**Hand-over after customer visit: benchtop screwdriving robot with two work tables**

The customer sells small assembly machines from a catalogue to workshops and contract assemblers. They want 300 a year. One operator loads one table while the machine drives screws on the other.

The launch job is a desk telephone in two halves, one half per table.
- Each half measures 181.6 x 147.6 mm.
- The front half takes six screws at 28 mm above its support. The back half is 54 mm high and takes four, in wells 8 mm wide and 3 mm deep, with floors 15 mm above the support.
- Screws lie up to 82 mm sideways and 60 mm front to back from the middle of a half.
- All are M3 x 8 pan heads, 5.6 mm across and 2.4 mm high, with a PH1 recess.
- A half must not seat the wrong way round.

What it must do:
- carry 10 kg on each table
- move at up to 800 mm/s in the horizontal directions
- tighten to 1.8 N m, with peaks of 2.5 N m, set for each screw; withstand 60 N at the bit
- take no more than 5 s a screw, and return to a taught point within 0.1 mm
- on an emergency stop, halt without the tool dropping

Where it stands: a dry indoor bench, in a space 1,300 mm wide, 700 mm deep and 800 mm high, with everything that moves inside it. Two people lift it, with a hoist for stairs, so 90 kg at most. Supply is 230 V, 700 W at most, and air at 5 to 6 bar. Dropped screws must not reach the drives. A fitter must get at the air valves without removing an axis.

The maker has machining, assembly and test in house. Regular suppliers do casting, moulding, forging, sheet metal, extrusion, grinding, springs, printing, coating and electronics.

The designer's answer:

## What five seconds a screw demands

The farthest screw lies about 304 mm from a pickup point between the tables. At 800 mm/s and 4 m/s², one crossing takes 304/800 + 0.2 = 0.58 s.

| Step | Time |
|---|---|
| Two crossings | 1.16 s |
| Down and up at the pickup, 75 mm at 250 mm/s and 2 m/s² | 0.85 s |
| Down and up at the deepest screw, 112 mm | 1.15 s |
| 16 turns at 2,000 rpm | 0.48 s |
| Sum | 3.6 s |

That leaves 1.4 s for suction, settling and the torque check.

A loaded table weighs about 14.4 kg, of which 4.4 kg is table, fixture and clamp. It needs 14.4 x 4 = 58 N plus friction. Reaching 800 mm/s and stopping again takes 0.8²/4 = 160 mm, so short moves stay slower.

## Who moves: the head or the work

| Choice | Alternative | Why it loses |
|---|---|---|
| Fixed gantry; head moves across and vertically, tables front to back | Standing tables, head moves in all three directions | The operator would load under the head's path. Here the table comes out, to 14 mm ahead of the console. |
| Toothed belts for the horizontal axes | 16 x 10 ball screw, 800 mm long | 800 mm/s needs 4,800 rpm; such a screw whirls near 3,000. The tables' shorter screws would not, but a stepper has hardly any torque left at that speed. |
| Ball screw for the vertical axis | The same belt drive | A 0.7 N m motor on a 9.55 mm pulley holds 73 N, and a full step is 60/200 = 0.3 mm. Through a 10 mm lead at 90% it holds about 400 N, with steps of 0.05 mm. |
| Screw picked up by vacuum | Screws blown through a hose into jaws | In an 8 mm well, jaws have only 1.2 mm beside the head; held above it, they let go of the screw 3 mm too early. |

The head travels 700 mm. Each table travels 300 mm, which fills its bed: 70 mm of saddle, 11 mm of buffer and 2 mm of overtravel at each end, and the stroke make 396 mm.

## Drives and guides

**Horizontal axes.** A 20-tooth, 3 mm pulley gives 60 mm a turn, so 800 mm/s is 800 rpm. The 2.2 N m stepper still has about 0.9 N m there: 0.9/0.00955 = 94 N, rated at 85 N against the 58 N above. Peak force is 210 N. The belt is set to 110 N a strand, so the slack side stays tight. Six teeth are wedged in each belt clamp.

**Vertical axis.** The 12 x 10 screw turns at 1,500 rpm for 250 mm/s. With 0.27 N m left, it gives 2π x 0.27 x 0.9/0.01 = 153 N. The slide weighs about 26 N. A ball screw runs back under that weight, so the motor has a power-off brake.

**Table blocks.** With 60 N on the outer well, 87 mm beside and 72 mm ahead of the saddle's middle, the worst block carries 15 + 44 + 60 = 119 N. The loaded table, with its 10 kg centred on the nest, 5 mm beside and 20 mm ahead of the middle, adds 35 + 4 + 27 = 66 N. A 12 mm block is rated in kilonewtons.

**Beam.** The bit stands 179 mm ahead of the rail seats. 60 N there puts 60 x 179/48/2 = 112 N on each of the four 15 mm blocks. Counting only its top and bottom walls, the 900 mm beam bends by about 0.01 mm. Its twist has to be measured.

## Getting the screw into the well

The nozzle's spout is 7 mm across and enters the 8 mm well. Driver and nozzle ride on separate blocks of one rail, each with 12 mm of float. That covers 8 mm of screw and the 2.3 mm by which the nozzle gives way until the bit sits in the recess. The vertical axis can therefore go down once and stop while the springs feed the screw.

The driver's spring gives 16 to 43 N. About 16 N of driver and bracket adds to that. The nozzle's own spring, which gives only 3 to 5 N, bears against the driver and takes about 3.5 N off again, so the bit presses with about 28 to 55 N.

The driver is a bought 36 V servo unit rated at 1.8 N m. Its 2.5 N m peak loads the two posts, 48 mm apart, with 52 N.

## Holding a telephone half

Acetal nests locate each half with 0.2 mm of play a side and a 3 mm lead-in. A pin in the fixture enters a hollow in the shell, so a reversed half doesn't seat.

A swing clamp of 25 mm bore and 12 mm rod pulls with 378 mm² x 0.2 MPa = 75.6 N. Its arm swings clear for loading. The closest of the ten screws leaves about 5 mm between nozzle arm and clamp arm.

## Materials and processes at 300 a year

| Pieces | Material | Process, and what it asks |
|---|---|---|
| Base sides, console, rear rail, uprights, beam, Y beds, covers, saddles | 6063-T6 | Extruded: constant sections with webs and ducts built in. The beam alone uses 270 m a year. Rail seats are milled afterwards. |
| Deck, tables, fixtures | 6061-T6, 10 mm | Milled flat from ground plate; all threads from one face |
| Carriage, Z parts, driver and nozzle brackets | 6061-T6 | Milled; shoulders set the Z rails, dowels the bearing block, motor plate and nut plate |
| Head cover, cheek, lid | DC01, 1.5 mm | Laser-cut, bent, welded, powder-coated. The right side is separate, since a U 86 wide and 166 deep closes round the brake's punch. |
| Floor, tray | Galvanised DX51D, 2 and 3 mm | Laser-cut |
| End plates, flags, small brackets | Stainless 304 | Laser-cut, some bent |
| Nozzle body and tip | Stainless 303 | Turned |
| Nests, clamp pads, seal ring | Acetal | Milled or turned; doesn't mark the housings |
| Float springs | Spring steel | Coiled; the driver's is shot-peened |
| Motion board | FR4 | Etched and populated |

Motors, guides, belts, ball screw, driver, screw presenter, clamp cylinders, valves, supplies and pendant are bought.

## Cables, air and the stop circuit

Head cables climb inside the left upright, pass through the left end of the beam's rear chamber and follow a chain to the head. The driver's cable and vacuum tube then hang free, to follow the vertical travel and the float. Each table's two air tubes run in a small chain.

The stop button drops the Z brake and vents the clamps at once. The drives halt the axes in 0.8/4 = 0.2 s, and a relay cuts the 36 V after 0.5 s.

## Building it and getting back in

1. Bolt the frame together and close it from below with the equipped tray and floor.
2. Lay the middle deck and the strips under the Y beds; fit Y modules, tables and presenter.
3. Seat beam, head and left upright on dowels, then push on the right upright.
4. Wire through the open deck, then fit panels and hatches.

Two screws open the left hatch, over the valve bank and ejector, once the presenter's lead, which runs through it, is disconnected. Both Y modules stay in place.

## Check against the brief

| Target | Verdict |
|---|---|
| 10 kg a table | Met: 185 N on the worst block with the bit pressing, of about 2,800 N rated |
| 800 mm/s | Met on moves over 160 mm with a full load; shorter moves stay below it |
| 1.8 N m, peak 2.5; 60 N | Met: the driver gives 1.8 N m rated and 2.5 N m at its peak, and 60 N puts 60 x 0.091 = 5.5 N m on its single float block, of about 36 allowed. Each taught screw's own torque goes to the drive by RS232; to be tested |
| 5 s a screw | 3.6 s plus settling; to be tested |
| 0.1 mm | To be tested, twist of the beam included |
| Ten screws, one way round | Reach met, with 304 of 350 mm used sideways and 55 of 150 mm front to back from mid-stroke; seating met by the pin; entry into the wells to be tested, as the spout has 0.5 mm a side and the nest's play can take 0.28 mm of it diagonally |
| 1,300 x 700 x 800 mm | Met without a guard: about 1,170 with leads, 565 with table travel, and 664 to the cover, with the driver's cable arching to about 710 |
| 90 kg | Estimated at 79 kg without a guard; to be weighed |
| 700 W | (504 + 100)/0.88 = 686 W, at an assumed 88% efficiency; to be tested |
| 230 V, air at 5 to 6 bar | Met: both supplies take 230 V, and the clamps' valves bring the air down to 2 bar |
| Stop without a drop | Not shown yet: the slide asks 26 x 0.01/(2π) = 0.04 N m of the brake, whose holding torque must be had from its supplier; stopping time to be tested |
| Dropped screws | Covers shield the drives; to be tested |
| Valve access | Met: the left hatch opens over the valve bank; for the dump valve, the presenter and the middle deck come off, but no axis |
| 300 a year | Processes suit it; not costed |
| One table loaded while the other is worked | Missed: nothing keeps the operator's hands from the moving head and table |

Weak spots still open:
- The axes count steps without encoders, so a lost step shows only at the next homing. They must home between workpieces or get encoders.
- The pendant stands in the head's way at the far right. It must be swung out for a run; until then the controller keeps the head to the left, which has to be proved on the machine.
- An open clamp's stud can reach 4 mm above the point of a carried screw, so a table is worked only with its clamp shut. Nothing senses that yet; each clamp must get a switch.
- The tip reaches only 5 mm below the floors of the wells, and the bit's entry takes 2.3 mm of that, which leaves little for deeper work. The customer must say whether any is planned.
- Clamps go limp on a stop. If the nest alone can't hold the work then, the cylinders need check valves.

The gravest: there is no guard or light curtain, though the operator's hands are at one table while the head and the other table run at up to 800 mm/s. Before release the machine must get an interlocked guard that keeps hands away from whatever is moving, yet lets one table be loaded while the other is worked, within the brief's space and 90 kg. That leaves it about 11 kg, 130 mm of width, 135 mm of depth and 90 mm of height. A light curtain in front won't do alone: in the 0.2 s that the axes take to halt, a hand at 2 m/s gets 400 mm further. Still to be worked out are the screens and doors, how they close off the head and the worked table from the one being loaded, and how their switches join the stop circuit.

design.py (build123d, millimetres) builds the pieces and their assembly, and ends with product, the parts list, where each made piece names the folder of its shop programs. Part 1 of 5:

FILE: design.py
"""Benchtop screwdriving robot: a fixed gantry with X and Z, two Y tables, a servo driver and a screw presenter."""
import math
from contextlib import contextmanager

from build123d import *


# ---------------------------------------------------------------- metric screws and their holes
PITCH = {3: 0.5, 4: 0.7, 5: 0.8, 6: 1.0}
CLEARANCE = {3: 3.4, 4: 4.5, 5: 5.5, 6: 6.6}
COUNTERBORE = {3: 6.0, 4: 8.0, 5: 9.5}
SINK = 2.24  # ISO 10642 head, in diameters
LEAD_IN, EDGE_BREAK, WASHER_T = 0.4, 0.2, 0.8
DOWEL_IN, DOWEL_OUT, DOWEL_FIT = 10, 6, 0.02  # ISO 2338 pins of 4 and 6: the length pressed in, the length that stands out, and their holes' under- or oversize

# ---------------------------------------------------------------- base
BASE_W, BASE_H, BASE_Z = 900, 100, 20
DECK_Z, DECK_T, DECK_SEAM, DECK_GAP = BASE_Z + BASE_H, 10, 71, 0.3
STRIP, SENSOR_TAB = 52, (102, 132)  # half the deck strip under a Y cover, and the corner of its tab
PANEL_BOLT_X, HATCH_BOLT_X = 78, (112, 142)  # from the Y axis, and from the middle
DECK_GROMMET = (-80, 417)  # the presenter's lead rises here, beside the left table's path
CONSOLE_D, CONSOLE_WALL, SLOPE, NOSE_Z, PLINTH_Y, PLINTH_Z, CHEEK_T = 54, 3, 36, 32, 10, 27, 1.5
CONSOLE_L, SLOPE_WALL = BASE_W - 2 * CHEEK_T, 6
CONSOLE_PORTS = [(5, 37), (4.5, 57), (15, 5), (49, 95)]
CHEEK_SCREWS = CONSOLE_PORTS + [(23, 82)]
SIDE_W, SIDE_L, SIDE_WALL = 26, 396, 6
INNER_X = BASE_W / 2 - SIDE_W
REAR_Y, REAR_D, REAR_WALL = CONSOLE_D + SIDE_L, 12, 4
WEBS = (19, 80)  # heights of the sides' webs, which take all frame screws
SIDE_GROOVES, SIDE_GROOVE_W = (30, 70), 1.5
CROSS_Y, CROSS_W, CROSS_H, CROSS_BOLT = (130, 235, 335), 30, 20, 8
ANGLE_LEG, ANGLE_T, ANGLE_Z, ANGLE_L, ANGLE_BOLT = 30, 5, 11, 78, 18
FLOOR_T, FOOT_D, FLOOR_EDGE_X, FLOOR_EDGE_Y = 2, 26, (-220, 0, 220), (CONSOLE_D - 3, REAR_Y + 8)
FEET = [(x, y) for x in (-437, 437) for y in (85, 420)]
FLOOR_SCREWS = [(x, y) for x in (-437, 437) for y in (140, 250, 345)]
TRAY_W, TRAY_D, TRAY_T, TRAY_Y, SPACER_H = 810, 296, 3, 240, 6
TRAY_Z = BASE_Z + SPACER_H + TRAY_T
TRAY_SCREWS = [(x, y) for x in (-395, -20, 395) for y in (102, 372)]
BUTTON_X, BUTTON_HOLE, STOP_X, STOP_HOLE = (-228, -47, 0, 47, 228), 19, 389, 22
KEYPAD_X, KEYPAD_W, KEYPAD_H, KEYPAD_CUT, KEYPAD_STUD = -332, 143, 48, (118, 32), 65
INLET_X, INLET_CUT, INLET_EAR = -330, (48, 28), 20  # IEC 60320 C14 module
FAN_X, FAN, FAN_BOLT, VENT_X = 20, 60, 25, (-160, 340)
SOCKET_Y, SOCKET_Z = 130, 76
SOCKET_EAR, SOCKET_CUT, SOCKET_REAR, SOCKET_NOSE, JACK_H, HOOD_SHOULDER = 12.5, (20.2, 13), (19.3, 10.7), (16.3, 7.9), 5, 18  # D-sub 9, shell E of IEC 60807-3
REGULATOR, AIR_HOLE = (-482, 294, 92), (262, 52)

# ---------------------------------------------------------------- units on the tray: place, and width, depth, height
SUPPLY_36, SUPPLY_24 = ((-262, 305), (225, 124, 41)), ((-62, 318), (129, 97, 30))
SPINDLE_DRIVE, RELAY, TERMINALS = ((100, 305), (130, 90, 36)), ((245, 335), (90, 45, 36)), ((245, 270), (110, 30, 18))
STEP_DRIVE, STEP_DRIVE_AT = (104, 76, 34), [(x, 168) for x in (40, 135, 230, 325)]
RAIL_RELAY = ((352, 270), (45, 45, 30))
SUPPLY_STEP = 22  # the height of the supplies' terminals
VALVES, EJECTOR, DUMP_VALVE = ((-148, 182), (64, 70, 36)), ((-84, 182), (30, 80, 30)), ((-30, 182), (30, 70, 30))  # the first two under the left hatch, the dump valve under the middle deck
EARTH_AT, FRAME_EARTH, EAR = (-390, 235), (-408, 50), 8
EARTH_BAR, SIDE_EARTH, CONSOLE_EARTH, CROSS_EARTH_X = ((-85, 258), (70, 8, 10)), (300, 60), (-150, 39), -90
MAINS_Y, CLIP_X, CLIP_EAR = 372, (-250, -170), 9
BOARD_AT, BOARD_W, BOARD_D, BOARD_T = (-312, 168), 170, 110, 1.6
# The board's keyed JST sockets
SOCKETS = {"supply": (-66, 46), "fan": (-54, 46), "brake": (-42, 46), "presenter": (-29, 46), "stop": (-16, 46),
           "x home": (16, 46), "z home": (31, 46), "y1 home": (46, 46), "y2 home": (61, 46),
           "x step": (77, 36), "y2 step": (77, 19.5), "y1 step": (77, 3), "z step": (77, -13.5), "spindle": (77, -33.5),
           "keypad": (-64, -46), "start 1": (-46, -46), "reset": (-34, -46), "pause": (-22, -46), "redrive": (16, -46), "start 2": (28, -46), "pendant": (52, -46),
           "dump": (-77, 28), "valves": (-77, 15), "vacuum": (-77, -10), "hook": (-77, -26), "rail": (6, 35), "left limit": (-62, -20), "right limit": (-62, -31)}
BOARD_HOLES = [(x, y) for x in (-80, 0, 80) for y in (-50, 50)]

# ---------------------------------------------------------------- belt axes: x across, y along, z up from the motor's face
MOTOR, MOTOR_BOLT, MOTOR_PILOT, MOTOR_FLANGE, SHAFT_D, SHAFT_L, SHAFT_FLAT = 57, 23.57, 38.1, 5, 8, 21, 3.5  # NEMA 23
MOTOR_L, Z_MOTOR_L, BRAKE_L = 76, 45, 28
BELT_PITCH, BELT_W, BELT_Z, TEETH = 3, 15, 5, 20  # HTD 3M
PULLEY_R, BELT_BACK, TOOTH_H, FLANGE_D, PULLEY_Z, PULLEY_L = 9.17, 10.4, 1.15, 22, 3.5, 18
CHANNEL, WEB_T, SEAT_Z = 16, 3, 22  # half the belt channel, its floor, and the top of the clamp
CLAMP_L, CLAMP_Z, CLAMP_TOP, CLAMP_BOLT, CLAMP_BOLT_Z, CLAMP_HOLD, KEEPER_T = 18, 4, 29, 4, 25, -3, 2
CLAMP_WAIST, CLAMP_WALL_X = 14, 5.5  # shorter in line with the wheels
CLAMP_BACK = -6.5  # 1.5 clear of the teeth of the belt's free run
GROOVE_W, GROOVE_D, GROOVE_END = 1.7, 1.3, 21.2  # 0.2 narrower than a tooth's root
TENSION_W, TENSION_T, TENSION_SLOT, IDLER_BEARING, IDLER_SPACER = 60, 8, 3, (5, 13, 4), 5
Y_LOCK, Y_JACK, Y_NOTCH, Y_EAR = (19.5, 13), (19, 4.5), (23, 3), (-11, -3)  # from the idler: lock screws, jack screws, the bed's notch and the block's ears
X_LOCK, X_ABUTMENT, X_TENSION_END, JACK_L = (MOTOR_BOLT, 7), -3, -16, 12
RAIL12, RAIL15 = (12, 8, 25, 3), (15, 12.5, 60, 4)  # MGN12 and EGR15U: width, height, pitch, screw
BLOCK12C, BLOCK12H, BLOCK15 = (27, 35, 13, 20, 15, 3, 3.5), (27, 45, 13, 20, 20, 3, 3.5), (34, 57, 24, 26, 26, 4, 6)  # width, length, height, holes, thread and its depth
SENSOR_EAR, SENSOR_BEAM, FLAG_W, FLAG_L, FLAG_T, FLAG_GAP, FLAG_BOLT = 9.5, 9, 13, 21, 1.5, 6, (3, 17)
OVERTRAVEL, BUMPER_D, BUMPER_L, BUMPER_STUD = 2, 10, 11, 6  # every axis runs so far past its stroke before it meets a stop

# ---------------------------------------------------------------- Y modules and tables, left then right
Y_AXIS_X, Y_MID, Y_TRAVEL, TABLE_Y = (-232.5, 232.5), 252, 300, (237, 247)
BED_L, BED_W, BED_SEAT, BED_H, Y_RAIL_X, Y_RAIL_L = 396, 94, 9, 11.5, 29.5, 388
Y_MOTOR, Y_IDLER, Y_CLAMP, Y_BLOCK = 169, -185, -8, 18
BED_LAND, BED_SLOT, BED_SLOT_DEPTH = 41.3, (7, 4 + DOWEL_FIT), DOWEL_OUT + 1
BED_SCREWS, BED_DOWELS = [(x, y) for x in (-BED_LAND, BED_LAND) for y in (-130, 52, 125)], [(-BED_LAND, -100), (BED_LAND, 100)]
Y_COVER_W, Y_COVER_H, Y_COVER_T, Y_SKIRT_Z, END_T = 113, 33, 2.5, 18.5, 2
BED_PORT, COVER_PORT = (42, 7), (52, 28.5)
SADDLE_L, SADDLE_W, SADDLE_TOP, SADDLE_H, SADDLE_SEAT, SADDLE_POST, SADDLE_SINK, SADDLE_BOLT = 70, 140, 29.5, 42, 43.5, 12, 2.5, (64, 24)
SADDLE_LEG, BUMPER_AT, SADDLE_DOWELS = 53, (48.5, 18), [(SADDLE_BOLT[0], 13), (-SADDLE_BOLT[0], -13)]
TABLE_W, TABLE_D, PLATE_T, TABLE_SHIFT = 260, 232, 10, (17, -5)
TABLE_Z = DECK_Z + SADDLE_H
FIXTURE_Z = TABLE_Z + 2 * PLATE_T
FIXTURE_BOLT, DOWELS, NOTCH, NOTCH_Y = (121, 89), [(-99, -50), (99, -50)], 22, 14
FENCE_X, FENCE_L, FENCE_W, FENCE_H, FENCE_BOLT = -13, 106, 12, 12, 27
NEST_W, NEST_D, NEST_H, NEST_RIM, NEST_GAP, NEST_Y, NEST_BOLT = 216, 182, 14, 17, 68, -20, (100, 83)
NEST_R, NEST_LEAD, NEST_LEAD_ANGLE, NEST_RELIEF = 6, 3, 30, (4, 22)
KEY_PIN = (67, -46)  # enters a hollow of either shell, which therefore seats one way round only
CYLINDER_AT, CYLINDER_BASE, CYLINDER_BASE_H, CYLINDER_D, CYLINDER_H, CYLINDER_BOLT = [(58, 96), (29, 96)], 40, 23, 36, 62, 15.5
ARM_L, ARM_W, ARM_T, ARM_Z, ARM_TURN, ARM_KEY = 100, 16, 10, (66, 77), (-17, 0), 2
PAD_D, PAD_H, PAD_CHAMFER, PAD_THREAD, WORK_TOP, CLAMP_OPEN, ROD_D, ROD_FLATS = 16, 19, 1, 13, (28, 54), 88, 12, 10
CLAMP_SWING, CLAMP_PULL, CLAMP_PUSH = 90, 75, 98  # degrees, and newtons at 2 bar
BULKHEADS = [(397, 387), (397, 409)]

# ---------------------------------------------------------------- gantry
UPRIGHT_W, UPRIGHT_D, UPRIGHT_Y, GANTRY_Z, CAP_T = 30, 100, 355, 476, 1.5
UPRIGHT_WEBS, DUCT_Y, DUCT_D, DUCT_Z = (7.5, 47, 92.5), 430, 22, 70
UPRIGHT_WALL, SIDE_DOWELS, BEAM_DOWEL_Z, SENSOR_WAY = 7, [(385, WEBS[1]), (423, WEBS[0])], 5, (382, 70)
BEAM_H, BEAM_Y, BEAM_WALL, BEAM_SEAT, BEAM_LAND, BEAM_BOLT = 94, 419, 4, 30, 34, 37
BEAM_Z = GANTRY_Z - BEAM_H / 2
BEAM_LIP, BEAM_LIP_Z, RAIL_SHOULDER = 3.5, 56, 2
LIMIT_AT, LIMIT_W, LIMIT_L, LIMIT_BOLTS = (-38.2, 433), 8, 32, (-6, 12)
LIMIT_H, LIMIT_SINK = 5, 1.5
BEAM_BACK, BEAM_FRONT = BEAM_Y - UPRIGHT_Y - UPRIGHT_D, BEAM_Y - UPRIGHT_Y
BEAM_COVER_H, BEAM_CROWN, BEAM_COVER_EDGE, BEAM_COVER_BOLT, BEAM_COVER_SEAT = 74, 8, 4.5, (19, 474.5), 6.5
X_TRAVEL, HEAD_X, X_RAIL, X_RAIL_L, X_PULLEY, X_BLOCK = 700, -263, 24, 880, 390, 46.5
CARRIAGE_L, CARRIAGE_W, CARRIAGE_T, CARRIAGE_H, CARRIAGE_BOLT, RUN_GAP = 156, 83, 8, 21, (45.5, 14), 2
CARRIAGE_Z = BEAM_SEAT + BLOCK15[2]
X_BUFFER, X_BUFFER_L, X_SENSOR_Y, X_SENSOR_WAY = (363, BEAM_Z - 26), 20, BEAM_Y - CARRIAGE_Z + FLAG_T / 2, (BEAM_Y - 6, BEAM_Z + 8)
HATCH, HATCH_BOLT, OUTLET_X, X_LEAD_X = (68, 76), 45, -378, 300

# ---------------------------------------------------------------- head
HEAD_W, HEAD_Y, HEAD_TOP, COVER_T, COVER_R = 86, 254, 664, 1.5, 5
HOOD_Y, HOOD_Z, MOUTH_Y, MOUTH_Z, NOTCH_R = 420, 556, 266, 437, 3
LOUVRE_Y, LOUVRE_L, LOUVRE_H, LOUVRE_R, LOUVRE_Z, COVER_SCREW_Z = 384, 42, 5, 1.5, (601, 616, 631, 646), (371, 549)
TIE_AT, TIED_CABLE, TIED_TUBE = (330, 633), (-20, 6), (-24, -7)
BACK_Y, BACK_Z, BACK_T, BACK_H = 334, 351, 10, 229
BACK_W, INSIDE_W = HEAD_W - 2 * COVER_T, 80
Z_UP, Z_DOWN, Z_RAIL_X, Z_RAIL_L, Z_BLOCK_Z = 95, 20, 26, 170, 396.5
SCREW_Y, SCREW_D, SCREW_LEAD, SCREW_END, NUT_D, NUT_PCD, NUT_FLANGE = 318, 12, 10, 366, 24, 32, 8  # ball screw 12 x 10
THRUST_Z, THRUST_H, THRUST_BEARING, THRUST_CAP_T, THRUST_BOLT, THRUST_CAP_BOLT = 534, 16, (8, 22, 7), 3, 30, (16, 9)
THRUST_NIP = 0.3  # the bearings stand proud by this, so that the cap clamps their outer rings
COUPLING_Z, COUPLING_L, MOTOR_PLATE_T, MOTOR_PLATE_BOLT = 557, 28, 8, 35
THRUST_DOWEL, MOTOR_PLATE_DOWEL, NUT_PLATE_DOWEL, Z_BUMPER = 22.5, 14, (30.5, 306), (24, 305.5)
Z_FOOT_T, Z_FOOT_BOLT, Z_STOP = 8, 15, (-35, 318)
SLIDE_Y, SLIDE_Z, SLIDE_W, SLIDE_T, SLIDE_SHOULDER, SLIDE_H, NUT_PLATE_T, NUT_PLATE_BOLT = 301, 283, 58, 10, 92, 136, 7, (30, 314)
FLOAT, FLOAT_RAIL_L, DRIVER_BLOCK_Z, FLOAT_STOP_BOLT, FLOAT_STOP_T = 12, 115, 357.5, 18, 2
FLOAT_Y, NOZZLE_BLOCK_Z = SLIDE_Y - BLOCK12H[2], SLIDE_Z + BLOCK12C[1] / 2
SPRING_Y, SPRING_L, SPRING_NUT, SPRING_POCKET, POCKET_D, BAR_Z, BAR_T, BAR_D, BAR_STOP_X = 283.5, 32, 2.5, 10, 6.8, 408, 10, 25, 14
BAR_W, BAR_BOLT, BAR_POCKET, REGISTER_D, REGISTER_PLAY = 66, 24, 8, 2, 0.3
BIT_Y, BIT_D, BIT_Z, BIT_L = 210, 4, 215, 80
BIT_FLAT, BIT_ENTRY = 1.5, 2.3  # its flat, and how far the nozzle gives way until it sits in a screw's head
BRACKET_W, BRACKET_Z, BRACKET_T, YOKE_T, YOKE_H, YOKE_GAP, YOKE_NOTCH, YOKE_BOLT, YOKE_DOWEL = 64, 292, 16, 10, 68, 34, 20, 22, 28.5
POST_X, POST_W, POST_D, POST_H, POST_BOLT = 24, 11, 44, 27, 10
DRIVER_W, DRIVER_D, DRIVER_H, DRIVER_CAPS, DRIVER_NOSE, CHUCK_Z = 76, 56, 114, (9, 6), 22, 280
DRIVER_Z = BRACKET_Z + BRACKET_T + POST_H
NOZZLE_ARM_Z, NOZZLE_ARM_T, NOZZLE_ARM_W, NOZZLE_ARM_H = 241, 10, 18, 75
NOZZLE_D, NOZZLE_L, NECK_D, NECK_L, PORT_Z, PORT_FLAT, TIP_D, TIP_L, TIP_THREAD = 16, 17, 10, 15, -6, 7.2, 7, 12, 8
NECK_SEAT, NECK_PILOT, SEAL_D, SEAL_BORE, SEAL_T = 11, 6.5, 7.8, 4.05, 2
ELBOW_LEAN = 20
SHELF_X, SHELF_W, SHELF_T, SHELF_FOOT, SHELF_RISER, SHELF_END, SHELF_BOLT = -28, 26, 3, 356, 388, 456, (7, 366)

# ---------------------------------------------------------------- cable chains: pitch, height, width, most turn of a link
X_CHAIN, Y_CHAIN, CHAIN_WALL = (20, 18, 32, 30), (16, 13, 16, 45), 1.4
X_CHAIN_Y, X_CHAIN_START, X_CHAIN_END, X_CHAIN_LINKS = 438, -325, (-11, 625), (16, 30, 0)  # links that lie, roll, and ride with the end
Y_CHAIN_X, Y_CHAIN_START, Y_CHAIN_END, Y_CHAIN_LINKS, CHAIN_EAR_T = 141, (360, 334), -8, (7, 16, 6), 5
X_TAB_HOLES, Y_TAB_HOLES, TAB_L = [(22, -9), (22, 9)], [(15, 0), (23, 0)], 28

# ---------------------------------------------------------------- presenter and pendant
PRESENTER_W, PRESENTER_D, PRESENTER_H, PRESENTER_STEP, PRESENTER_Y = 116, 188, 139, (70, 73), 202
STAND_W, STAND_D, STAND_T, STAND_POST_D, STAND_POST_H, STAND_POST = 124, 248, 8, 14, 28, (30, 72)
STAND_Y, STAND_Z = PRESENTER_Y + PRESENTER_D / 2, DECK_Z + STAND_POST_H + STAND_T
EDGE_CLAMP_H, EDGE_TAB_H, EDGE_BOLT, EDGE_SLOT = 15, 10, (14, 16), 2
PENDANT_AT, PENDANT_LEAN, PENDANT_W, PENDANT_GRIP, PENDANT_H, PENDANT_T = (410, 256, 187), 17.5, 134, 92, 220, 30
HOOK_T, HOOK_TONGUE, HOOK_TAPER, HOOK_RISE, HOOK_REACH, HOOK_SNUG, HOOK_FOOT, HOOK_H, HOOK_ARM = 2, 30, (4, 6), 60, 36, 11, 258, 47, (54, 24)
HINGE_AT, HINGE_H, HINGE_LEAF, HINGE_SWING, HOOK_SENSOR_X = (470, 345, 270), 50, 4, 90, 472.7
HINGE_BOLTS, HOOK_BOLTS = [(-13, -20), (-13, 20)], [(-24, 0), (-12, 0)]  # from the hinge's pin
FERRITES, FERRITE_D, FERRITE_L = {"pendant": ((445, 272, 130), 75), "frame": ((557, SOCKET_Y, 32), -50)}, 14, 28  # where the lead enters each, and its angle from upright
AIR_BRACKET_W, AIR_BRACKET_T, AIR_BRACKET_L, AIR_BRACKET_H, AIR_BRACKET_BOLT = 42, 2, 53, 17, 14


# ================================================================ features
LOW, HIGH = (Align.CENTER, Align.CENTER, Align.MIN), (Align.CENTER, Align.CENTER, Align.MAX)
CUT = Mode.SUBTRACT
HOLE_TABLE = []  # each hole as a drawing would list it


def pm(half, middle=0):
    return middle - half, middle + half


def grid(us, vs):
    return [(u, v) for u in us for v in vs]


def four(half, middle=(0, 0)):
    return grid(pm(half[0], middle[0]), pm(half[1], middle[1]))


def row(pitch, count, middle=0):
    return [middle + pitch * (k - (count - 1) / 2) for k in range(count)]


# Places on a face, each with its z pointing out of the face.
def top(z, spots):
    return [Location((x, y, z)) for x, y in spots]


def under(z, spots):
    return [Location((x, y, z), (180, 0, 0)) for x, y in spots]


def front(y, spots):
    return [Location((x, y, z), (90, 0, 0)) for x, z in spots]


def back(y, spots):
    return [Location((x, y, z), (-90, 0, 0)) for x, z in spots]


def right(x, spots):
    return [Location((x, y, z), (0, 90, 0)) for y, z in spots]


def left(x, spots):
    return [Location((x, y, z), (0, -90, 0)) for y, z in spots]


def flank(hand, x, spots):
    return (right if hand > 0 else left)(x, spots)


CENTRE = [(0, 0)]


def outline(corners, mode=Mode.ADD):
    """A closed outline in the open sketch; a third number rounds that corner."""
    if sum(a[0] * b[1] - b[0] * a[1] for a, b in zip(corners, corners[1:] + corners[:1])) < 0:
        corners = corners[::-1]
    face = Face(Wire.make_polygon([(c[0], c[1], 0) for c in corners]))
    for corner in corners:
        if len(corner) > 2:
            face = face.fillet_2d(corner[2], [face.vertices().sort_by_distance((corner[0], corner[1], 0))[0]])
    add(face, mode=mode)


def both_sides(half):
    """An outline from its right half."""
    return half + [(-c[0], *c[1:]) for c in reversed(half)]


def patch(us, vs, r=0, mode=Mode.ADD):
    outline([(u, v, r) if r else (u, v) for u, v in ((us[0], vs[0]), (us[1], vs[0]), (us[1], vs[1]), (us[0], vs[1]))], mode)


def block(xs, ys, zs, mode=Mode.ADD):
    with Locations((sum(xs) / 2, sum(ys) / 2, sum(zs) / 2)):
        Box(abs(xs[1] - xs[0]), abs(ys[1] - ys[0]), abs(zs[1] - zs[0]), mode=mode)


def boss(places, d, height, mode=Mode.ADD):
    with Locations(*places):
        Cylinder(d / 2, abs(height), align=LOW if height > 0 else HIGH, mode=mode)


def disc(d, z0, z1, mode=Mode.ADD):
    boss(top(z0, CENTRE), d, z1 - z0, mode)


def hexagon(across, z0, z1, mode=Mode.ADD):
    with BuildSketch(Plane.XY.offset(z0)) as sketch:
        RegularPolygon(across / 2, 6, major_radius=False)
    extrude(sketch.sketch, z1 - z0, mode=mode)


def turned(profile):
    """A body of revolution about z from (radius, z) corners."""
    with BuildSketch(Plane.XZ) as sketch:
        outline(profile)
    revolve(sketch.sketch, Axis.Z)


def funnel(places, d, depth, small=0):
    with Locations(*places):
        Cone(small / 2, d / 2, depth, align=HIGH, mode=CUT)


def sunk(places, depth):
    return [place * Pos(0, 0, -depth) for place in places]


def drilled(places, d, depth, flat=False):
    """Through holes, or flat-bottomed blind ones."""
    boss(places, d, -depth, CUT)
    HOLE_TABLE.append(dict(kind="flat" if flat else "drill", places=places, d=d, depth=depth))


def cleared(places, m, depth, counterbore=0):
    drilled(places, CLEARANCE[m], depth)
    if counterbore:
        drilled(places, COUNTERBORE[m], counterbore, flat=True)


def countersunk(places, m, depth):
    cleared(places, m, depth)
    funnel(sunk(places, -1), SINK * m + 2, SINK * m / 2 + 1)
    HOLE_TABLE[-1]["sink"] = SINK * m


def tapped(places, m, depth, through=False, pitch=None):
    """A blind thread is drilled three pitches deeper."""
    pitch = pitch or PITCH[m]
    core, drill_depth = m - pitch, depth if through else depth + 3 * pitch
    boss(places, m, -depth, CUT)
    if not through:
        boss(places, core, -drill_depth, CUT)
        funnel(sunk(places, drill_depth), core, 0.18 * core)
    HOLE_TABLE.append(dict(kind="tap", places=places, d=core, depth=drill_depth, m=m, thread=depth, blind=not through))


def reamed(places, d, depth, blind=False):
    """A reamed or bored seat with its lead-in."""
    boss(places, d, -depth, CUT)
    funnel(places, d + 2 * LEAD_IN, LEAD_IN, d)
    HOLE_TABLE.append(dict(kind="ream", places=places, d=d, depth=depth, blind=blind))


def dowel_seat(places, d, through=False):
    """The hole into which a dowel is pressed."""
    dowel_hole(places, d, DOWEL_IN, through, -DOWEL_FIT)


def dowel_hole(places, d, depth, through=True, fit=DOWEL_FIT):
    """The hole that slips over a dowel; a blind one is drilled 0.5 deeper than it is reamed."""
    reamed(places, d + fit, depth, blind=not through)
    if not through:
        boss(places, d - 0.2, -depth - 0.5, CUT)
        funnel(sunk(places, depth + 0.5), d - 0.2, 0.18 * (d - 0.2))


def rail_holes(rail, length, middle=0, every=1):
    pitch = rail[2] * every
    return row(pitch, int((length - 15) // pitch) + 1, middle)


def block_holes(size, middles):
    return [spot for middle in middles for spot in four((size[3] / 2, size[4] / 2), middle)]


def ear_holes(unit):
    (x, y), size = unit
    return grid(pm(size[0] / 2 + EAR / 2, x), [y])


MOTOR_BOLTS = (MOTOR_BOLT, MOTOR_BOLT)
Y_RAIL_SCREWS = grid(pm(Y_RAIL_X), rail_holes(RAIL12, Y_RAIL_L, every=2))
X_RAIL_SCREWS = grid(pm(X_RAIL), rail_holes(RAIL15, X_RAIL_L))
Z_RAIL_SCREWS = grid(pm(Z_RAIL_X), rail_holes(RAIL12, Z_RAIL_L, Z_RAIL_L / 2))
FLOAT_RAIL_SCREWS = grid([0], rail_holes(RAIL12, FLOAT_RAIL_L, FLOAT_RAIL_L / 2))
Y_BLOCKS, X_BLOCKS = four((Y_RAIL_X, Y_BLOCK)), four((X_RAIL, X_BLOCK))
DECK_SCREWS = [grid(pm(30, x), CROSS_Y) for x in Y_AXIS_X]  # under the Y beds
MIDDLE_SCREWS = grid(pm(12), CROSS_Y[1:])  # under the presenter
PANEL_SCREWS = [grid([x + math.copysign(PANEL_BOLT_X, x)], CROSS_Y[1:]) for x in Y_AXIS_X]  # under the tables
HATCH_SCREWS = [grid([math.copysign(bolt, x) for bolt in HATCH_BOLT_X], CROSS_Y[2:]) for x in Y_AXIS_X]
STEP_DRIVE_SCREWS = [(x, y + end) for x, y in STEP_DRIVE_AT for end in pm(STEP_DRIVE[0] / 2 + EAR / 2)]
UNIT_SCREWS = [spot for unit in (SUPPLY_36, SUPPLY_24, SPINDLE_DRIVE, RELAY, RAIL_RELAY, TERMINALS, VALVES, EJECTOR, DUMP_VALVE, EARTH_BAR) for spot in ear_holes(unit)] + STEP_DRIVE_SCREWS
NUT_SCREWS = four((NUT_PCD / 2 * math.cos(math.radians(30)), NUT_PCD / 2 * math.sin(math.radians(30))))
CLIP_SCREWS = grid(CLIP_X, [MAINS_Y + CLIP_EAR])
FLAG_HOLES = grid(pm(FLAG_BOLT[0]), [FLAG_BOLT[1]])
# Each flag cuts its sensor's beam at the end of the stroke
Y_SENSOR = (SADDLE_W / 2 + FLAG_T / 2, Y_TRAVEL / 2 + FLAG_W / 2)
X_FLAG_TIP = SENSOR_BEAM + X_TRAVEL / 2 - BASE_W / 2
Z_FLAG_TIP, Z_SENSOR = THRUST_Z - SENSOR_BEAM - Z_UP, (BAR_W / 2 + FLAG_T / 2, SLIDE_Y - BAR_D / 2)
Z_SENSOR_WAY = (37, THRUST_Z - 3.5)
PANEL = Location((0, SLOPE / 2, BASE_H - SLOPE / 2), (45, 0, 0))  # the middle of the console's slope
HANDS = (-1, 1)


def on(frame, places):
    return [frame * place for place in places]


# ================================================================ base
def base_side(hand):
    """Origin: outer face, front end, underside."""
    inward = lambda *depths: [-hand * depth for depth in depths]
    outside = lambda spots: flank(hand, 0, [(y - CONSOLE_D, z) for y, z in spots])
    with BuildPart() as side:
        with BuildSketch(Plane.XZ):
            patch(inward(0, SIDE_W), (0, BASE_H), 0.5)
            for heights in ((7, WEBS[0] - 6), (WEBS[0] + 6, WEBS[1] - 6)):
                patch(inward(SIDE_WALL, SIDE_W - SIDE_WALL), heights, 2, CUT)
            patch(inward(7, 21), (BASE_H - 12, BASE_H - 4), 1, CUT)  # T-slot
            patch(inward(10.5, 17.5), (BASE_H - 5, BASE_H), mode=CUT)
            for z in SIDE_GROOVES:
                patch(inward(0, 0.6), pm(SIDE_GROOVE_W / 2, z), mode=CUT)
        extrude(amount=-SIDE_L)
        if hand > 0:
            with BuildSketch(Plane.YZ):
                patch(pm(SOCKET_CUT[0] / 2, SOCKET_Y - CONSOLE_D), pm(SOCKET_CUT[1] / 2, SOCKET_Z - BASE_Z), 3.5)
            extrude(amount=-SIDE_W, mode=CUT)
            tapped(outside(grid(pm(SOCKET_EAR, SOCKET_Y), [SOCKET_Z - BASE_Z])), 3, SIDE_WALL, through=True)
            drilled(outside([(SENSOR_WAY[0], SENSOR_WAY[1] - BASE_Z)]), 10, SIDE_W)
        else:
            tapped(outside(grid(pm(AIR_BRACKET_BOLT, REGULATOR[1]), [WEBS[1] + 2])), 4, 8)
            drilled(outside([(AIR_HOLE[0], AIR_HOLE[1] - BASE_Z)]), 10, SIDE_W)
        tapped(outside(grid([UPRIGHT_Y + web for web in UPRIGHT_WEBS[:2]], WEBS)), 6, 16)
        dowel_seat(outside(SIDE_DOWELS), 6)
        tapped(flank(-hand, -hand * SIDE_W, [(SIDE_EARTH[0] - CONSOLE_D, SIDE_EARTH[1] - BASE_Z)]), 4, SIDE_WALL, through=True)
        countersunk(outside([(y, WEBS[1]) for middle in CROSS_Y for y in pm(CROSS_BOLT, middle)]), 5, SIDE_W)
        drilled(outside([(DUCT_Y, DUCT_Z - BASE_Z)]), DUCT_D, SIDE_W)
        tapped(flank(-hand, -hand * SIDE_W, grid([ANGLE_BOLT], WEBS)), 5, 12)
        tapped(back(SIDE_L, grid(inward(SIDE_W / 2), WEBS)), 5, 13)
        for m, spots in ((4, FLOOR_SCREWS), (6, FEET)):
            tapped(under(0, [(-hand * SIDE_W / 2, y - CONSOLE_D) for x, y in spots if x > 0]), m, 7, through=True)
    return side.part


def make_left_side():
    return base_side(-1)


def make_right_side():
    return base_side(1)


CONSOLE_FACE = [(CONSOLE_D, BASE_H), (SLOPE, BASE_H, 2), (0, BASE_H - SLOPE, 2), (0, NOSE_Z, 1), (PLINTH_Y, PLINTH_Z, 1), (PLINTH_Y, 0, 1), (CONSOLE_D, 0)]


def make_console():
    wall, flange, knee = CONSOLE_WALL, CONSOLE_D - 6, SLOPE_WALL * math.sqrt(2) - CONSOLE_WALL
    with BuildPart() as console:
        with BuildSketch(Plane.YZ):
            outline(CONSOLE_FACE)
            outline([(CONSOLE_D, WEBS[1] - 6), (flange, WEBS[1] - 6), (flange, BASE_H - wall), (SLOPE + knee, BASE_H - wall), (wall, BASE_H - SLOPE - knee),
                     (wall, NOSE_Z + 2), (PLINTH_Y + wall, PLINTH_Z + 2), (PLINTH_Y + wall, wall), (flange, wall, 2), (flange, WEBS[0] + 7), (CONSOLE_D, WEBS[0] + 7)], CUT)
            with Locations(*CONSOLE_PORTS):
                Circle(3.5)
        extrude(amount=CONSOLE_L / 2, both=True)
        with BuildSketch(Plane(PANEL)):
            patch(pm(KEYPAD_CUT[0] / 2, KEYPAD_X), pm(KEYPAD_CUT[1] / 2), 3.5)
            with Locations(*grid(BUTTON_X, [0])):
                Circle(BUTTON_HOLE / 2 + 0.1)
            with Locations((STOP_X, 0)):
                Circle(STOP_HOLE / 2 + 0.15)
        extrude(amount=-SLOPE_WALL - 0.5, mode=CUT)
        cleared(on(PANEL, top(0, grid(pm(KEYPAD_STUD, KEYPAD_X), [0]))), 3, SLOPE_WALL + 0.5)
        tapped(back(CONSOLE_D, grid(pm(INNER_X - ANGLE_BOLT), WEBS)), 5, 6, through=True)
        tapped(back(CONSOLE_D, [(CONSOLE_EARTH[0], CONSOLE_EARTH[1] - BASE_Z)]), 4, 6, through=True)
        tapped(under(0, grid(FLOOR_EDGE_X, FLOOR_EDGE_Y[:1])), 3, 6)
        for hand in HANDS:
            tapped(flank(hand, hand * CONSOLE_L / 2, CHEEK_SCREWS), 3, 7)
    return console.part


def make_console_cheek():
    with BuildPart() as cheek:
        with BuildSketch():
            outline(CONSOLE_FACE)
        extrude(amount=CHEEK_T)
        cleared(top(CHEEK_T, CHEEK_SCREWS), 3, CHEEK_T)
    return cheek.part


def make_rear_rail():
    """A channel, open to the rear, with the mains inlet and the air slots"""
    middle = BASE_H / 2
    with BuildPart() as rail:
        with BuildSketch(Plane.YZ):
            outline([(0, 0), (REAR_D, 0, 0.5), (REAR_D, REAR_WALL, 0.5), (REAR_WALL, REAR_WALL, 2), (REAR_WALL, BASE_H - REAR_WALL, 2),
                     (REAR_D, BASE_H - REAR_WALL, 0.5), (REAR_D, BASE_H, 0.5), (0, BASE_H)])
        extrude(amount=BASE_W / 2, both=True)
        with BuildSketch(Plane.XZ):
            patch(pm(INLET_CUT[0] / 2, INLET_X), pm(INLET_CUT[1] / 2, middle), 3)
            with Locations(*[(x, middle) for group in (FAN_X, *VENT_X) for x in row(10, 5, group)]):
                SlotOverall(40, 6, rotation=90)
        extrude(amount=-REAR_WALL, mode=CUT)
        cleared(front(0, grid(pm(INNER_X + SIDE_W / 2), WEBS)), 5, REAR_WALL)
        cleared(front(0, four((FAN_BOLT, FAN_BOLT), (FAN_X, middle))), 4, REAR_WALL)
        tapped(front(0, grid([INLET_X], pm(INLET_EAR, middle))), 3, REAR_WALL, through=True)
        tapped(front(0, [(FRAME_EARTH[0], FRAME_EARTH[1] - BASE_Z)]), 4, REAR_WALL, through=True)
        tapped(under(0, grid(FLOOR_EDGE_X, [FLOOR_EDGE_Y[1] - REAR_Y])), 3, REAR_WALL, through=True)
    return rail.part


def make_cross_member():
    with BuildPart() as member:
        block(pm(INNER_X), pm(CROSS_W / 2), pm(CROSS_H / 2))
        tapped(top(CROSS_H / 2, grid(sorted({x for spots in (*DECK_SCREWS, *PANEL_SCREWS, *HATCH_SCREWS, MIDDLE_SCREWS) for x, y in spots}), [0])), 5, 11)
        tapped(back(CROSS_W / 2, [(CROSS_EARTH_X, 0)]), 4, 8)
        for hand in HANDS:
            tapped(flank(hand, hand * INNER_X, grid(pm(CROSS_BOLT), [0])), 5, 15)
    return member.part


def make_corner_angle():
    heights = [z - ANGLE_Z for z in WEBS]
    with BuildPart() as angle:
        with BuildSketch():
            outline([(0, 0), (ANGLE_LEG, 0), (ANGLE_LEG, ANGLE_T), (ANGLE_T, ANGLE_T), (ANGLE_T, ANGLE_LEG), (0, ANGLE_LEG)])
        extrude(amount=ANGLE_L)
        cleared(front(0, grid([ANGLE_BOLT], heights)), 5, ANGLE_T)
        cleared(left(0, grid([ANGLE_BOLT], heights)), 5, ANGLE_T)
    return angle.part


def from_mid(spots):
    return [(x, y - Y_MID) for x, y in spots]


DECK_SPAN = (CONSOLE_D + DECK_GAP - Y_MID, REAR_Y - DECK_GAP - Y_MID)


def table_x(k):
    return Y_AXIS_X[k] + TABLE_SHIFT[k]


def on_deck(k, spots):
    return top(0, [(x - Y_AXIS_X[k], y - Y_MID) for x, y in spots])


def side_deck(k):
    """The strip that carries a Y module and its home sensor; origin on the top face, under the module's middle"""
    hand, (near, far) = HANDS[k], DECK_SPAN
    with BuildPart() as deck:
        with BuildSketch():
            outline([(hand * x, *rest) for x, *rest in [(-STRIP, near), (STRIP, near), (STRIP, SENSOR_TAB[1], 7), (*SENSOR_TAB, 7), (SENSOR_TAB[0], far), (-STRIP, far)]])
            patch(pm(33), (Y_MOTOR - 33, Y_MOTOR + 50), 7, CUT)  # the motor hangs through here
            patch(pm(34), (Y_IDLER - 30, Y_IDLER + 26), 7, CUT)  # and the tension block here
        extrude(amount=-DECK_T)
        countersunk(on_deck(k, DECK_SCREWS[k]), 5, DECK_T)
        tapped(top(0, BED_SCREWS), 4, DECK_T, through=True)
        dowel_seat(top(0, BED_DOWELS), 4, through=True)
        tapped(top(0, grid([hand * Y_SENSOR[0]], pm(SENSOR_EAR, Y_SENSOR[1]))), 3, DECK_T, through=True)
        drilled(top(0, [(hand * (Y_SENSOR[0] + 22), Y_SENSOR[1])]), 8, DECK_T)
    return deck.part


def make_left_deck():
    return side_deck(0)


def make_right_deck():
    return side_deck(1)


def deck_panel(k):
    """The deck outside a Y module: it lifts out, with the module left in place; its seam lies under the Y cover"""
    hand, (near, far) = HANDS[k], DECK_SPAN
    inner, outer, tab = STRIP + DECK_GAP, INNER_X - DECK_GAP - abs(Y_AXIS_X[k]), (SENSOR_TAB[0] + DECK_GAP, SENSOR_TAB[1] - DECK_GAP)
    with BuildPart() as panel:
        with BuildSketch():
            outline([(hand * x, *rest) for x, *rest in [(inner, near), (outer, near), (outer, far), (tab[0], far), (*tab, 7), (inner, tab[1], 7)]])
        extrude(amount=-DECK_T)
        countersunk(on_deck(k, PANEL_SCREWS[k]), 5, DECK_T)
        tapped(on_deck(k, [(table_x(k) + hand * Y_CHAIN_X, Y_CHAIN_START[k] + along) for along, _ in Y_TAB_HOLES]), 3, DECK_T, through=True)
        drilled(on_deck(k, [(hand * x, y) for x, y in BULKHEADS]), 12.2, DECK_T)
    return panel.part


def make_left_panel():
    return deck_panel(0)


def make_right_panel():
    return deck_panel(1)


def deck_hatch(k):
    """The deck inside a Y module: two screws open it, on the left over valves and ejector, on the right over the drives."""
    hand = HANDS[k]
    with BuildPart() as hatch:
        block((hand * (DECK_SEAM + DECK_GAP) - Y_AXIS_X[k], -hand * (STRIP + DECK_GAP)), DECK_SPAN, (-DECK_T, 0))
        countersunk(on_deck(k, HATCH_SCREWS[k]), 5, DECK_T)
        if hand < 0:
            drilled(on_deck(k, [DECK_GROMMET]), 10, DECK_T)
    return hatch.part


def make_left_hatch():
    return deck_hatch(0)


def make_right_hatch():
    return deck_hatch(1)


def make_middle_deck():
    with BuildPart() as deck:
        block(pm(DECK_SEAM - DECK_GAP), DECK_SPAN, (-DECK_T, 0))
        countersunk(top(0, from_mid(MIDDLE_SCREWS)), 5, DECK_T)
        tapped(top(0, from_mid(four(STAND_POST, (0, STAND_Y)))), 5, DECK_T, through=True)
    return deck.part


def make_floor():
    with BuildPart() as floor:
        with BuildSketch():
            patch(pm(BASE_W / 2 - 2), (CONSOLE_D - 10 - Y_MID, REAR_Y + REAR_D - Y_MID), 4)
        extrude(amount=FLOOR_T)
        cleared(top(FLOOR_T, from_mid(FLOOR_SCREWS)), 4, FLOOR_T)
        cleared(top(FLOOR_T, from_mid(TRAY_SCREWS + grid(FLOOR_EDGE_X, FLOOR_EDGE_Y))), 3, FLOOR_T)
        cleared(top(FLOOR_T, from_mid(FEET)), 6, FLOOR_T)
    return floor.part


BOARD_SCREWS = [(BOARD_AT[0] + x, BOARD_AT[1] + y) for x, y in BOARD_HOLES]


def make_tray():
    own = lambda spots: top(TRAY_T, [(x, y - TRAY_Y) for x, y in spots])
    with BuildPart() as tray:
        with BuildSketch():
            RectangleRounded(TRAY_W, TRAY_D, 4)
        extrude(amount=TRAY_T)
        tapped(own([EARTH_AT]), 4, TRAY_T, through=True)
        tapped(own(TRAY_SCREWS + UNIT_SCREWS + BOARD_SCREWS + CLIP_SCREWS), 3, TRAY_T, through=True)
    return tray.part


def make_motion_board():
    with BuildPart() as board:
        with BuildSketch():
            Rectangle(BOARD_W, BOARD_D)
            with Locations(*BOARD_HOLES):
                Circle(1.6, mode=CUT)
        extrude(amount=BOARD_T)
    return board.part


def make_air_bracket():
    """Origin: the outer corner of its bend."""
    t, reach = AIR_BRACKET_T, REGULATOR[0] + BASE_W / 2
    with BuildPart() as bracket:
        with BuildSketch(Plane.XZ):
            outline([(-AIR_BRACKET_L, 0), (0, 0, 2 * t), (0, AIR_BRACKET_H), (-t, AIR_BRACKET_H), (-t, t, t), (-AIR_BRACKET_L, t)])
        extrude(amount=AIR_BRACKET_W / 2, both=True)
        drilled(top(t, [(reach, 0)]), 30.5, t)
        cleared(right(0, grid(pm(AIR_BRACKET_BOLT), [BASE_Z + WEBS[1] + 2 - REGULATOR[2] + t])), 4, t)
    return bracket.part


# ================================================================ belt drives
GROOVES = row(BELT_PITCH, 6)


def belt_clamp(height):
    """The keeper wedges six teeth of the HTD 3M belt into its grooves"""
    belt_top = BELT_Z + BELT_W + 1.5
    with BuildPart() as clamp:
        with BuildSketch(Plane.XZ):
            patch((CLAMP_BACK, PULLEY_R), (CLAMP_Z, height))
            patch((4, BELT_BACK), (belt_top, max(height, CLAMP_TOP)))
        extrude(amount=CLAMP_L / 2, both=True)
        for end in HANDS:
            block((CLAMP_BACK, CLAMP_WALL_X), (end * CLAMP_WAIST / 2, end * CLAMP_L), (0, height + CLAMP_TOP), CUT)
        with BuildSketch(Plane.YZ.offset(PULLEY_R)):
            with Locations(*grid(GROOVES, [GROOVE_END / 2])):
                SlotOverall(GROOVE_END, GROOVE_W, rotation=90)
        extrude(amount=-GROOVE_D, mode=CUT)
        tapped(right(BELT_BACK, grid(pm(CLAMP_BOLT), [CLAMP_BOLT_Z])), 3, BELT_BACK - 4, through=height < CLAMP_TOP)
        tapped(top(height, grid([CLAMP_HOLD], pm(CLAMP_BOLT))), 3, 7)
    return clamp.part


def make_y_belt_clamp():
    return belt_clamp(SEAT_Z)


def make_x_belt_clamp():
    return belt_clamp(CARRIAGE_Z)


def make_belt_keeper():
    with BuildPart() as keeper:
        with BuildSketch():
            patch((-CLAMP_TOP, -CLAMP_Z), pm(CLAMP_L / 2), 1)
        extrude(amount=KEEPER_T)
        cleared(top(KEEPER_T, grid([-CLAMP_BOLT_Z], pm(CLAMP_BOLT))), 3, KEEPER_T)
    return keeper.part


def make_tension_block():
    """Carries the X idler, and slides 3 either way; two jack screws draw it out against the dowels that stand in its slots"""
    x, lock = X_LOCK
    with BuildPart() as slider:
        with BuildSketch():
            patch(pm(TENSION_W / 2), (X_TENSION_END, 18), 2)
            with Locations(*grid(pm(x), [(lock + X_ABUTMENT) / 2])):
                SlotCenterToCenter(lock - X_ABUTMENT + 2 * TENSION_SLOT, CLEARANCE[4], rotation=90, mode=CUT)
        extrude(amount=-TENSION_T)
        tapped(top(0, CENTRE), 5, TENSION_T, through=True)
        tapped(front(X_TENSION_END, grid(pm(x), [-TENSION_T / 2])), 4, X_ABUTMENT - TENSION_SLOT - X_TENSION_END, through=True)
    return slider.part

def make_y_tension_block():
    """Carries a Y idler; its ears rise through the bed's notch, so that its jack screws are set from the front and its lock screws from above"""
    with BuildPart() as slider:
        with BuildSketch():
            patch(pm(TENSION_W / 2), (Y_EAR[0], 18), 2)
        extrude(amount=-TENSION_T)
        for x in pm(Y_JACK[0]):
            block(pm(Y_NOTCH[0] - Y_JACK[0] - 0.2, x), Y_EAR, (0, BED_SEAT))
        tapped(top(0, CENTRE), 5, TENSION_T, through=True)
        tapped(top(0, grid(pm(Y_LOCK[0]), [Y_LOCK[1]])), 4, TENSION_T, through=True)
        tapped(front(Y_EAR[0], grid(pm(Y_JACK[0]), [Y_JACK[1]])), 4, Y_EAR[1] - Y_EAR[0], through=True)
    return slider.part


def make_home_flag():
    with BuildPart() as flag:
        with BuildSketch():
            patch(pm(FLAG_W / 2), (0, FLAG_L), 1)
        extrude(amount=FLAG_T)
        cleared(top(FLAG_T, FLAG_HOLES), 3, FLAG_T)
    return flag.part


def motor_seat(y, thickness):
    """The motor's pilot and threads in the web of a bed or beam."""
    drilled(under(0, [(0, y)]), 12, WEB_T)
    reamed(under(0, [(0, y)]), MOTOR_PILOT, 1.8, blind=True)
    tapped(under(0, four(MOTOR_BOLTS, (0, y))), 4, thickness, through=True)


# ================================================================ Y modules and tables
BED_NOTCH = both_sides([(Y_NOTCH[0], -BED_L / 2 - 6, 2.1), (Y_NOTCH[0], Y_IDLER + Y_NOTCH[1], 2.1), (5, Y_IDLER + Y_NOTCH[1]), (5, Y_IDLER + TENSION_SLOT + 5, 2.1)])


def make_y_bed():
    shoulder = Y_RAIL_X + RAIL12[0] / 2
    with BuildPart() as bed:
        with BuildSketch(Plane.XZ):
            outline(both_sides([(BED_W / 2, 0), (BED_W / 2, BED_H, 0.5), (shoulder, BED_H), (shoulder, BED_SEAT), (CHANNEL, BED_SEAT, 0.5), (CHANNEL, WEB_T, 1)]))
        extrude(amount=BED_L / 2, both=True)
        with BuildSketch():
            outline(BED_NOTCH)
            with Locations(*grid(pm(Y_LOCK[0]), [Y_IDLER + Y_LOCK[1]])):
                SlotCenterToCenter(2 * TENSION_SLOT, CLEARANCE[4], rotation=90)
        extrude(amount=BED_SEAT, mode=CUT)
        motor_seat(Y_MOTOR, BED_SEAT)
        dowel_hole(under(0, BED_DOWELS[:1]), 4, BED_H)
        with BuildSketch() as slot:  # the rear dowel only aims the bed
            with Locations(BED_DOWELS[1]):
                SlotOverall(*BED_SLOT, rotation=90)
        extrude(slot.sketch, BED_SLOT_DEPTH, mode=CUT)
        chamfer(bed.edges(Select.LAST).group_by(Axis.Z)[0], LEAD_IN)
        tapped(top(BED_SEAT, Y_RAIL_SCREWS), 3, BED_SEAT, through=True)
        cleared(top(BED_H, BED_SCREWS), 4, BED_H, counterbore=4.5)
        tapped(front(-BED_L / 2, grid(pm(BED_PORT[0]), [BED_PORT[1]])), 4, 9)
        tapped(back(BED_L / 2, grid(pm(BED_PORT[0]), [BED_PORT[1]])), 4, 9)
    return bed.part


def make_y_cover():
    edge, roof = Y_COVER_W / 2, Y_COVER_H - Y_COVER_T
    with BuildPart() as cover:
        with BuildSketch(Plane.XZ):
            outline(both_sides([(edge - 8, roof, 0.8), (edge - 8, roof - 5.5, 2), (edge - 2, roof - 5.5, 0.8), (edge - 2, Y_SKIRT_Z, 0.5), (edge, Y_SKIRT_Z, 0.5), (edge, Y_COVER_H, 1.5)]))
        extrude(amount=BED_L / 2, both=True)
        tapped(front(-BED_L / 2, grid(pm(COVER_PORT[0]), [COVER_PORT[1]])), 3, 7)
        tapped(back(BED_L / 2, grid(pm(COVER_PORT[0]), [COVER_PORT[1]])), 3, 7)
    return cover.part


def make_y_end_plate():
    with BuildPart() as plate:
        with BuildSketch():
            patch(pm(Y_COVER_W / 2), (0, Y_COVER_H), 1.5)
        extrude(amount=END_T)
        cleared(top(END_T, grid(pm(BED_PORT[0]), [BED_PORT[1]])), 4, END_T)
        cleared(top(END_T, grid(pm(COVER_PORT[0]), [COVER_PORT[1]])), 3, END_T)
    return plate.part


SADDLE_SCREWS = block_holes(BLOCK12C, Y_BLOCKS) + grid([CLAMP_HOLD], pm(CLAMP_BOLT, Y_CLAMP))
SADDLE_BUMPERS = [face(y, grid(pm(BUMPER_AT[0]), [BUMPER_AT[1]])) for face, y in zip((front, back), pm(SADDLE_L / 2))]


def make_saddle():
    """Its wings pass under the cover's skirts and rise to the table"""
    edge, wing = SADDLE_W / 2, BED_H + 1
    with BuildPart() as saddle:
        with BuildSketch(Plane.XZ):
            outline(both_sides([(SADDLE_SEAT, SEAT_Z), (SADDLE_SEAT, wing, 1), (edge, wing, 1), (edge, SADDLE_H), (edge - SADDLE_POST, SADDLE_H), (edge - SADDLE_POST, Y_SKIRT_Z - 1, 1),
                                (SADDLE_LEG, Y_SKIRT_Z - 1, 1), (SADDLE_LEG, 23.5, 1), (47.5, 24, 1), (47.5, SADDLE_TOP, 1)]))
        extrude(amount=SADDLE_L / 2, both=True)
        with BuildSketch(Plane.XY.offset(SEAT_Z)):
            patch((2, 15), pm(CLAMP_L / 2 + 1.5, Y_CLAMP), 2.5)
        extrude(amount=SADDLE_TOP - SEAT_Z, mode=CUT)
        cleared(top(SADDLE_TOP, SADDLE_SCREWS), 3, SADDLE_TOP - SEAT_Z, counterbore=SADDLE_SINK)
        tapped(top(SADDLE_H, four(SADDLE_BOLT)), 5, 13)
        dowel_seat(top(SADDLE_H, SADDLE_DOWELS), 4)
        for hand, bumpers in zip(HANDS, SADDLE_BUMPERS):
            tapped(flank(hand, hand * edge, [(y, FLAG_GAP + z) for y, z in FLAG_HOLES]), 3, 6)
            tapped(bumpers, 4, BUMPER_STUD + 1)
    return saddle.part


def table_plate(k):
    hand = HANDS[k]
    edge, rear = TABLE_W / 2, TABLE_D / 2 + FENCE_W
    tab = Y_CHAIN_END + Y_CHAIN_LINKS[2] * Y_CHAIN[0]
    with BuildPart() as plate:
        with BuildSketch():
            outline([(hand * x, *rest) for x, *rest in [(-edge, -TABLE_D / 2, 4), (edge, -TABLE_D / 2, 4), (edge, tab + 6, 7), (Y_CHAIN_X + 9, tab + 6, 3),
                                                        (Y_CHAIN_X + 9, rear, 3), (-edge, rear, 4)]])
        extrude(amount=PLATE_T)
        block((hand * edge, hand * (edge + 30)), (tab - 5, rear), (CHAIN_EAR_T, PLATE_T), CUT)  # the ear that carries the chain's end
        cleared(top(PLATE_T, four(SADDLE_BOLT, (-TABLE_SHIFT[k], 0))), 5, PLATE_T, counterbore=5.5)
        tapped(top(PLATE_T, four(FIXTURE_BOLT)), 5, PLATE_T, through=True)
        tapped(top(PLATE_T, grid(pm(FENCE_BOLT, FENCE_X), [rear - FENCE_W / 2])), 4, PLATE_T, through=True)
        tapped(top(CHAIN_EAR_T, [(hand * Y_CHAIN_X, tab + along) for along, _ in Y_TAB_HOLES]), 3, CHAIN_EAR_T, through=True)
        dowel_seat(top(PLATE_T, DOWELS), 6, through=True)
        dowel_hole(top(PLATE_T, [(x - TABLE_SHIFT[k], y) for x, y in SADDLE_DOWELS]), 4, PLATE_T)
    return plate.part


def make_left_table():
    return table_plate(0)


def make_right_table():
    return table_plate(1)


def fixture_plate(k):
    with BuildPart() as plate:
        with BuildSketch():
            RectangleRounded(TABLE_W, TABLE_D, 4)
            for x in pm(TABLE_W / 2):
                patch(pm(NOTCH, x), pm(NOTCH / 2, NOTCH_Y), 5.5, CUT)  # finger notch
        extrude(amount=PLATE_T)
        cleared(top(PLATE_T, four(FIXTURE_BOLT)), 5, PLATE_T, counterbore=6)
        tapped(top(PLATE_T, four(NEST_BOLT, (0, NEST_Y)) + four((CYLINDER_BOLT, CYLINDER_BOLT), CYLINDER_AT[k])), 3, PLATE_T, through=True)
        reamed(top(PLATE_T, DOWELS), 6.05, PLATE_T)
        dowel_seat(top(PLATE_T, [(KEY_PIN[0], NEST_Y + KEY_PIN[1])]), 6, through=True)
    return plate.part


def make_left_fixture():
    return fixture_plate(0)


def make_right_fixture():
    return fixture_plate(1)


def make_fence():
    with BuildPart() as fence:
        with BuildSketch():
            RectangleRounded(FENCE_L, FENCE_W, 2)
        extrude(amount=FENCE_H)
        cleared(top(FENCE_H, grid(pm(FENCE_BOLT), [0])), 4, FENCE_H, counterbore=4)
    return fence.part


POCKET = (NEST_W / 2 - NEST_RIM, NEST_D / 2 - NEST_RIM)
NEST_FLARE = NEST_LEAD * math.tan(math.radians(NEST_LEAD_ANGLE))


def nest_half(relieved):
    """Its lead-in takes a shell from 1.9 aside; the right half is relieved at its rear corner."""
    gap, (x, y), (deeper, length) = NEST_GAP / 2, POCKET, NEST_RELIEF
    half = [(x, y, NEST_R), (gap, y, 3), (gap, NEST_D / 2, 3), (NEST_W / 2, NEST_D / 2, 5)]
    corner = [(x, y - length, 3), (x + deeper, y - length + deeper, NEST_R), (x + deeper, y, NEST_R)] if relieved else half[:1]
    with BuildPart() as nest:
        with BuildSketch():
            outline(corner + half[1:] + [(u, -v, r) for u, v, r in reversed(half)])
        extrude(amount=NEST_H)
        with BuildSketch(Plane.XY.offset(NEST_H)):
            patch(pm(x + NEST_FLARE), pm(y + NEST_FLARE), NEST_R + NEST_FLARE)
        extrude(amount=-NEST_LEAD - 1, taper=NEST_LEAD_ANGLE, mode=CUT)
        cleared(top(NEST_H, grid([NEST_BOLT[0]], pm(NEST_BOLT[1]))), 3, NEST_H, counterbore=4)
    return nest.part


def make_nest_half():
    return nest_half(False)


def make_relieved_nest_half():
    return nest_half(True)


def clamp_arm(k):
    """Its slot keys on the rod's flats, and is turned so that the arm shuts at its own angle"""
    with BuildPart() as arm:
        with BuildSketch():
            outline(both_sides([(ARM_W / 2, -ARM_L - ARM_W / 2, 7), (ARM_W / 2, ARM_W / 2 + 2, 3)]))
        extrude(amount=ARM_T)
        with BuildSketch():
            Rectangle(2 * ARM_W, ROD_FLATS + 0.1, rotation=-ARM_TURN[k])
        extrude(amount=ARM_KEY, mode=CUT)
        cleared(top(ARM_T, CENTRE), 6, ARM_T)
        tapped(top(ARM_T, [(0, -ARM_L)]), 6, ARM_T, through=True)
    return arm.part


def make_left_clamp_arm():
    return clamp_arm(0)


def make_clamp_arm():
    return clamp_arm(1)


def make_clamp_pad():
    with BuildPart() as pad:
        disc(PAD_D, 0, PAD_H)
        chamfer(pad.edges().filter_by(GeomType.CIRCLE).sort_by(Axis.Z)[-1], PAD_CHAMFER)
        tapped(top(PAD_H, CENTRE), 6, PAD_THREAD)
    return pad.part
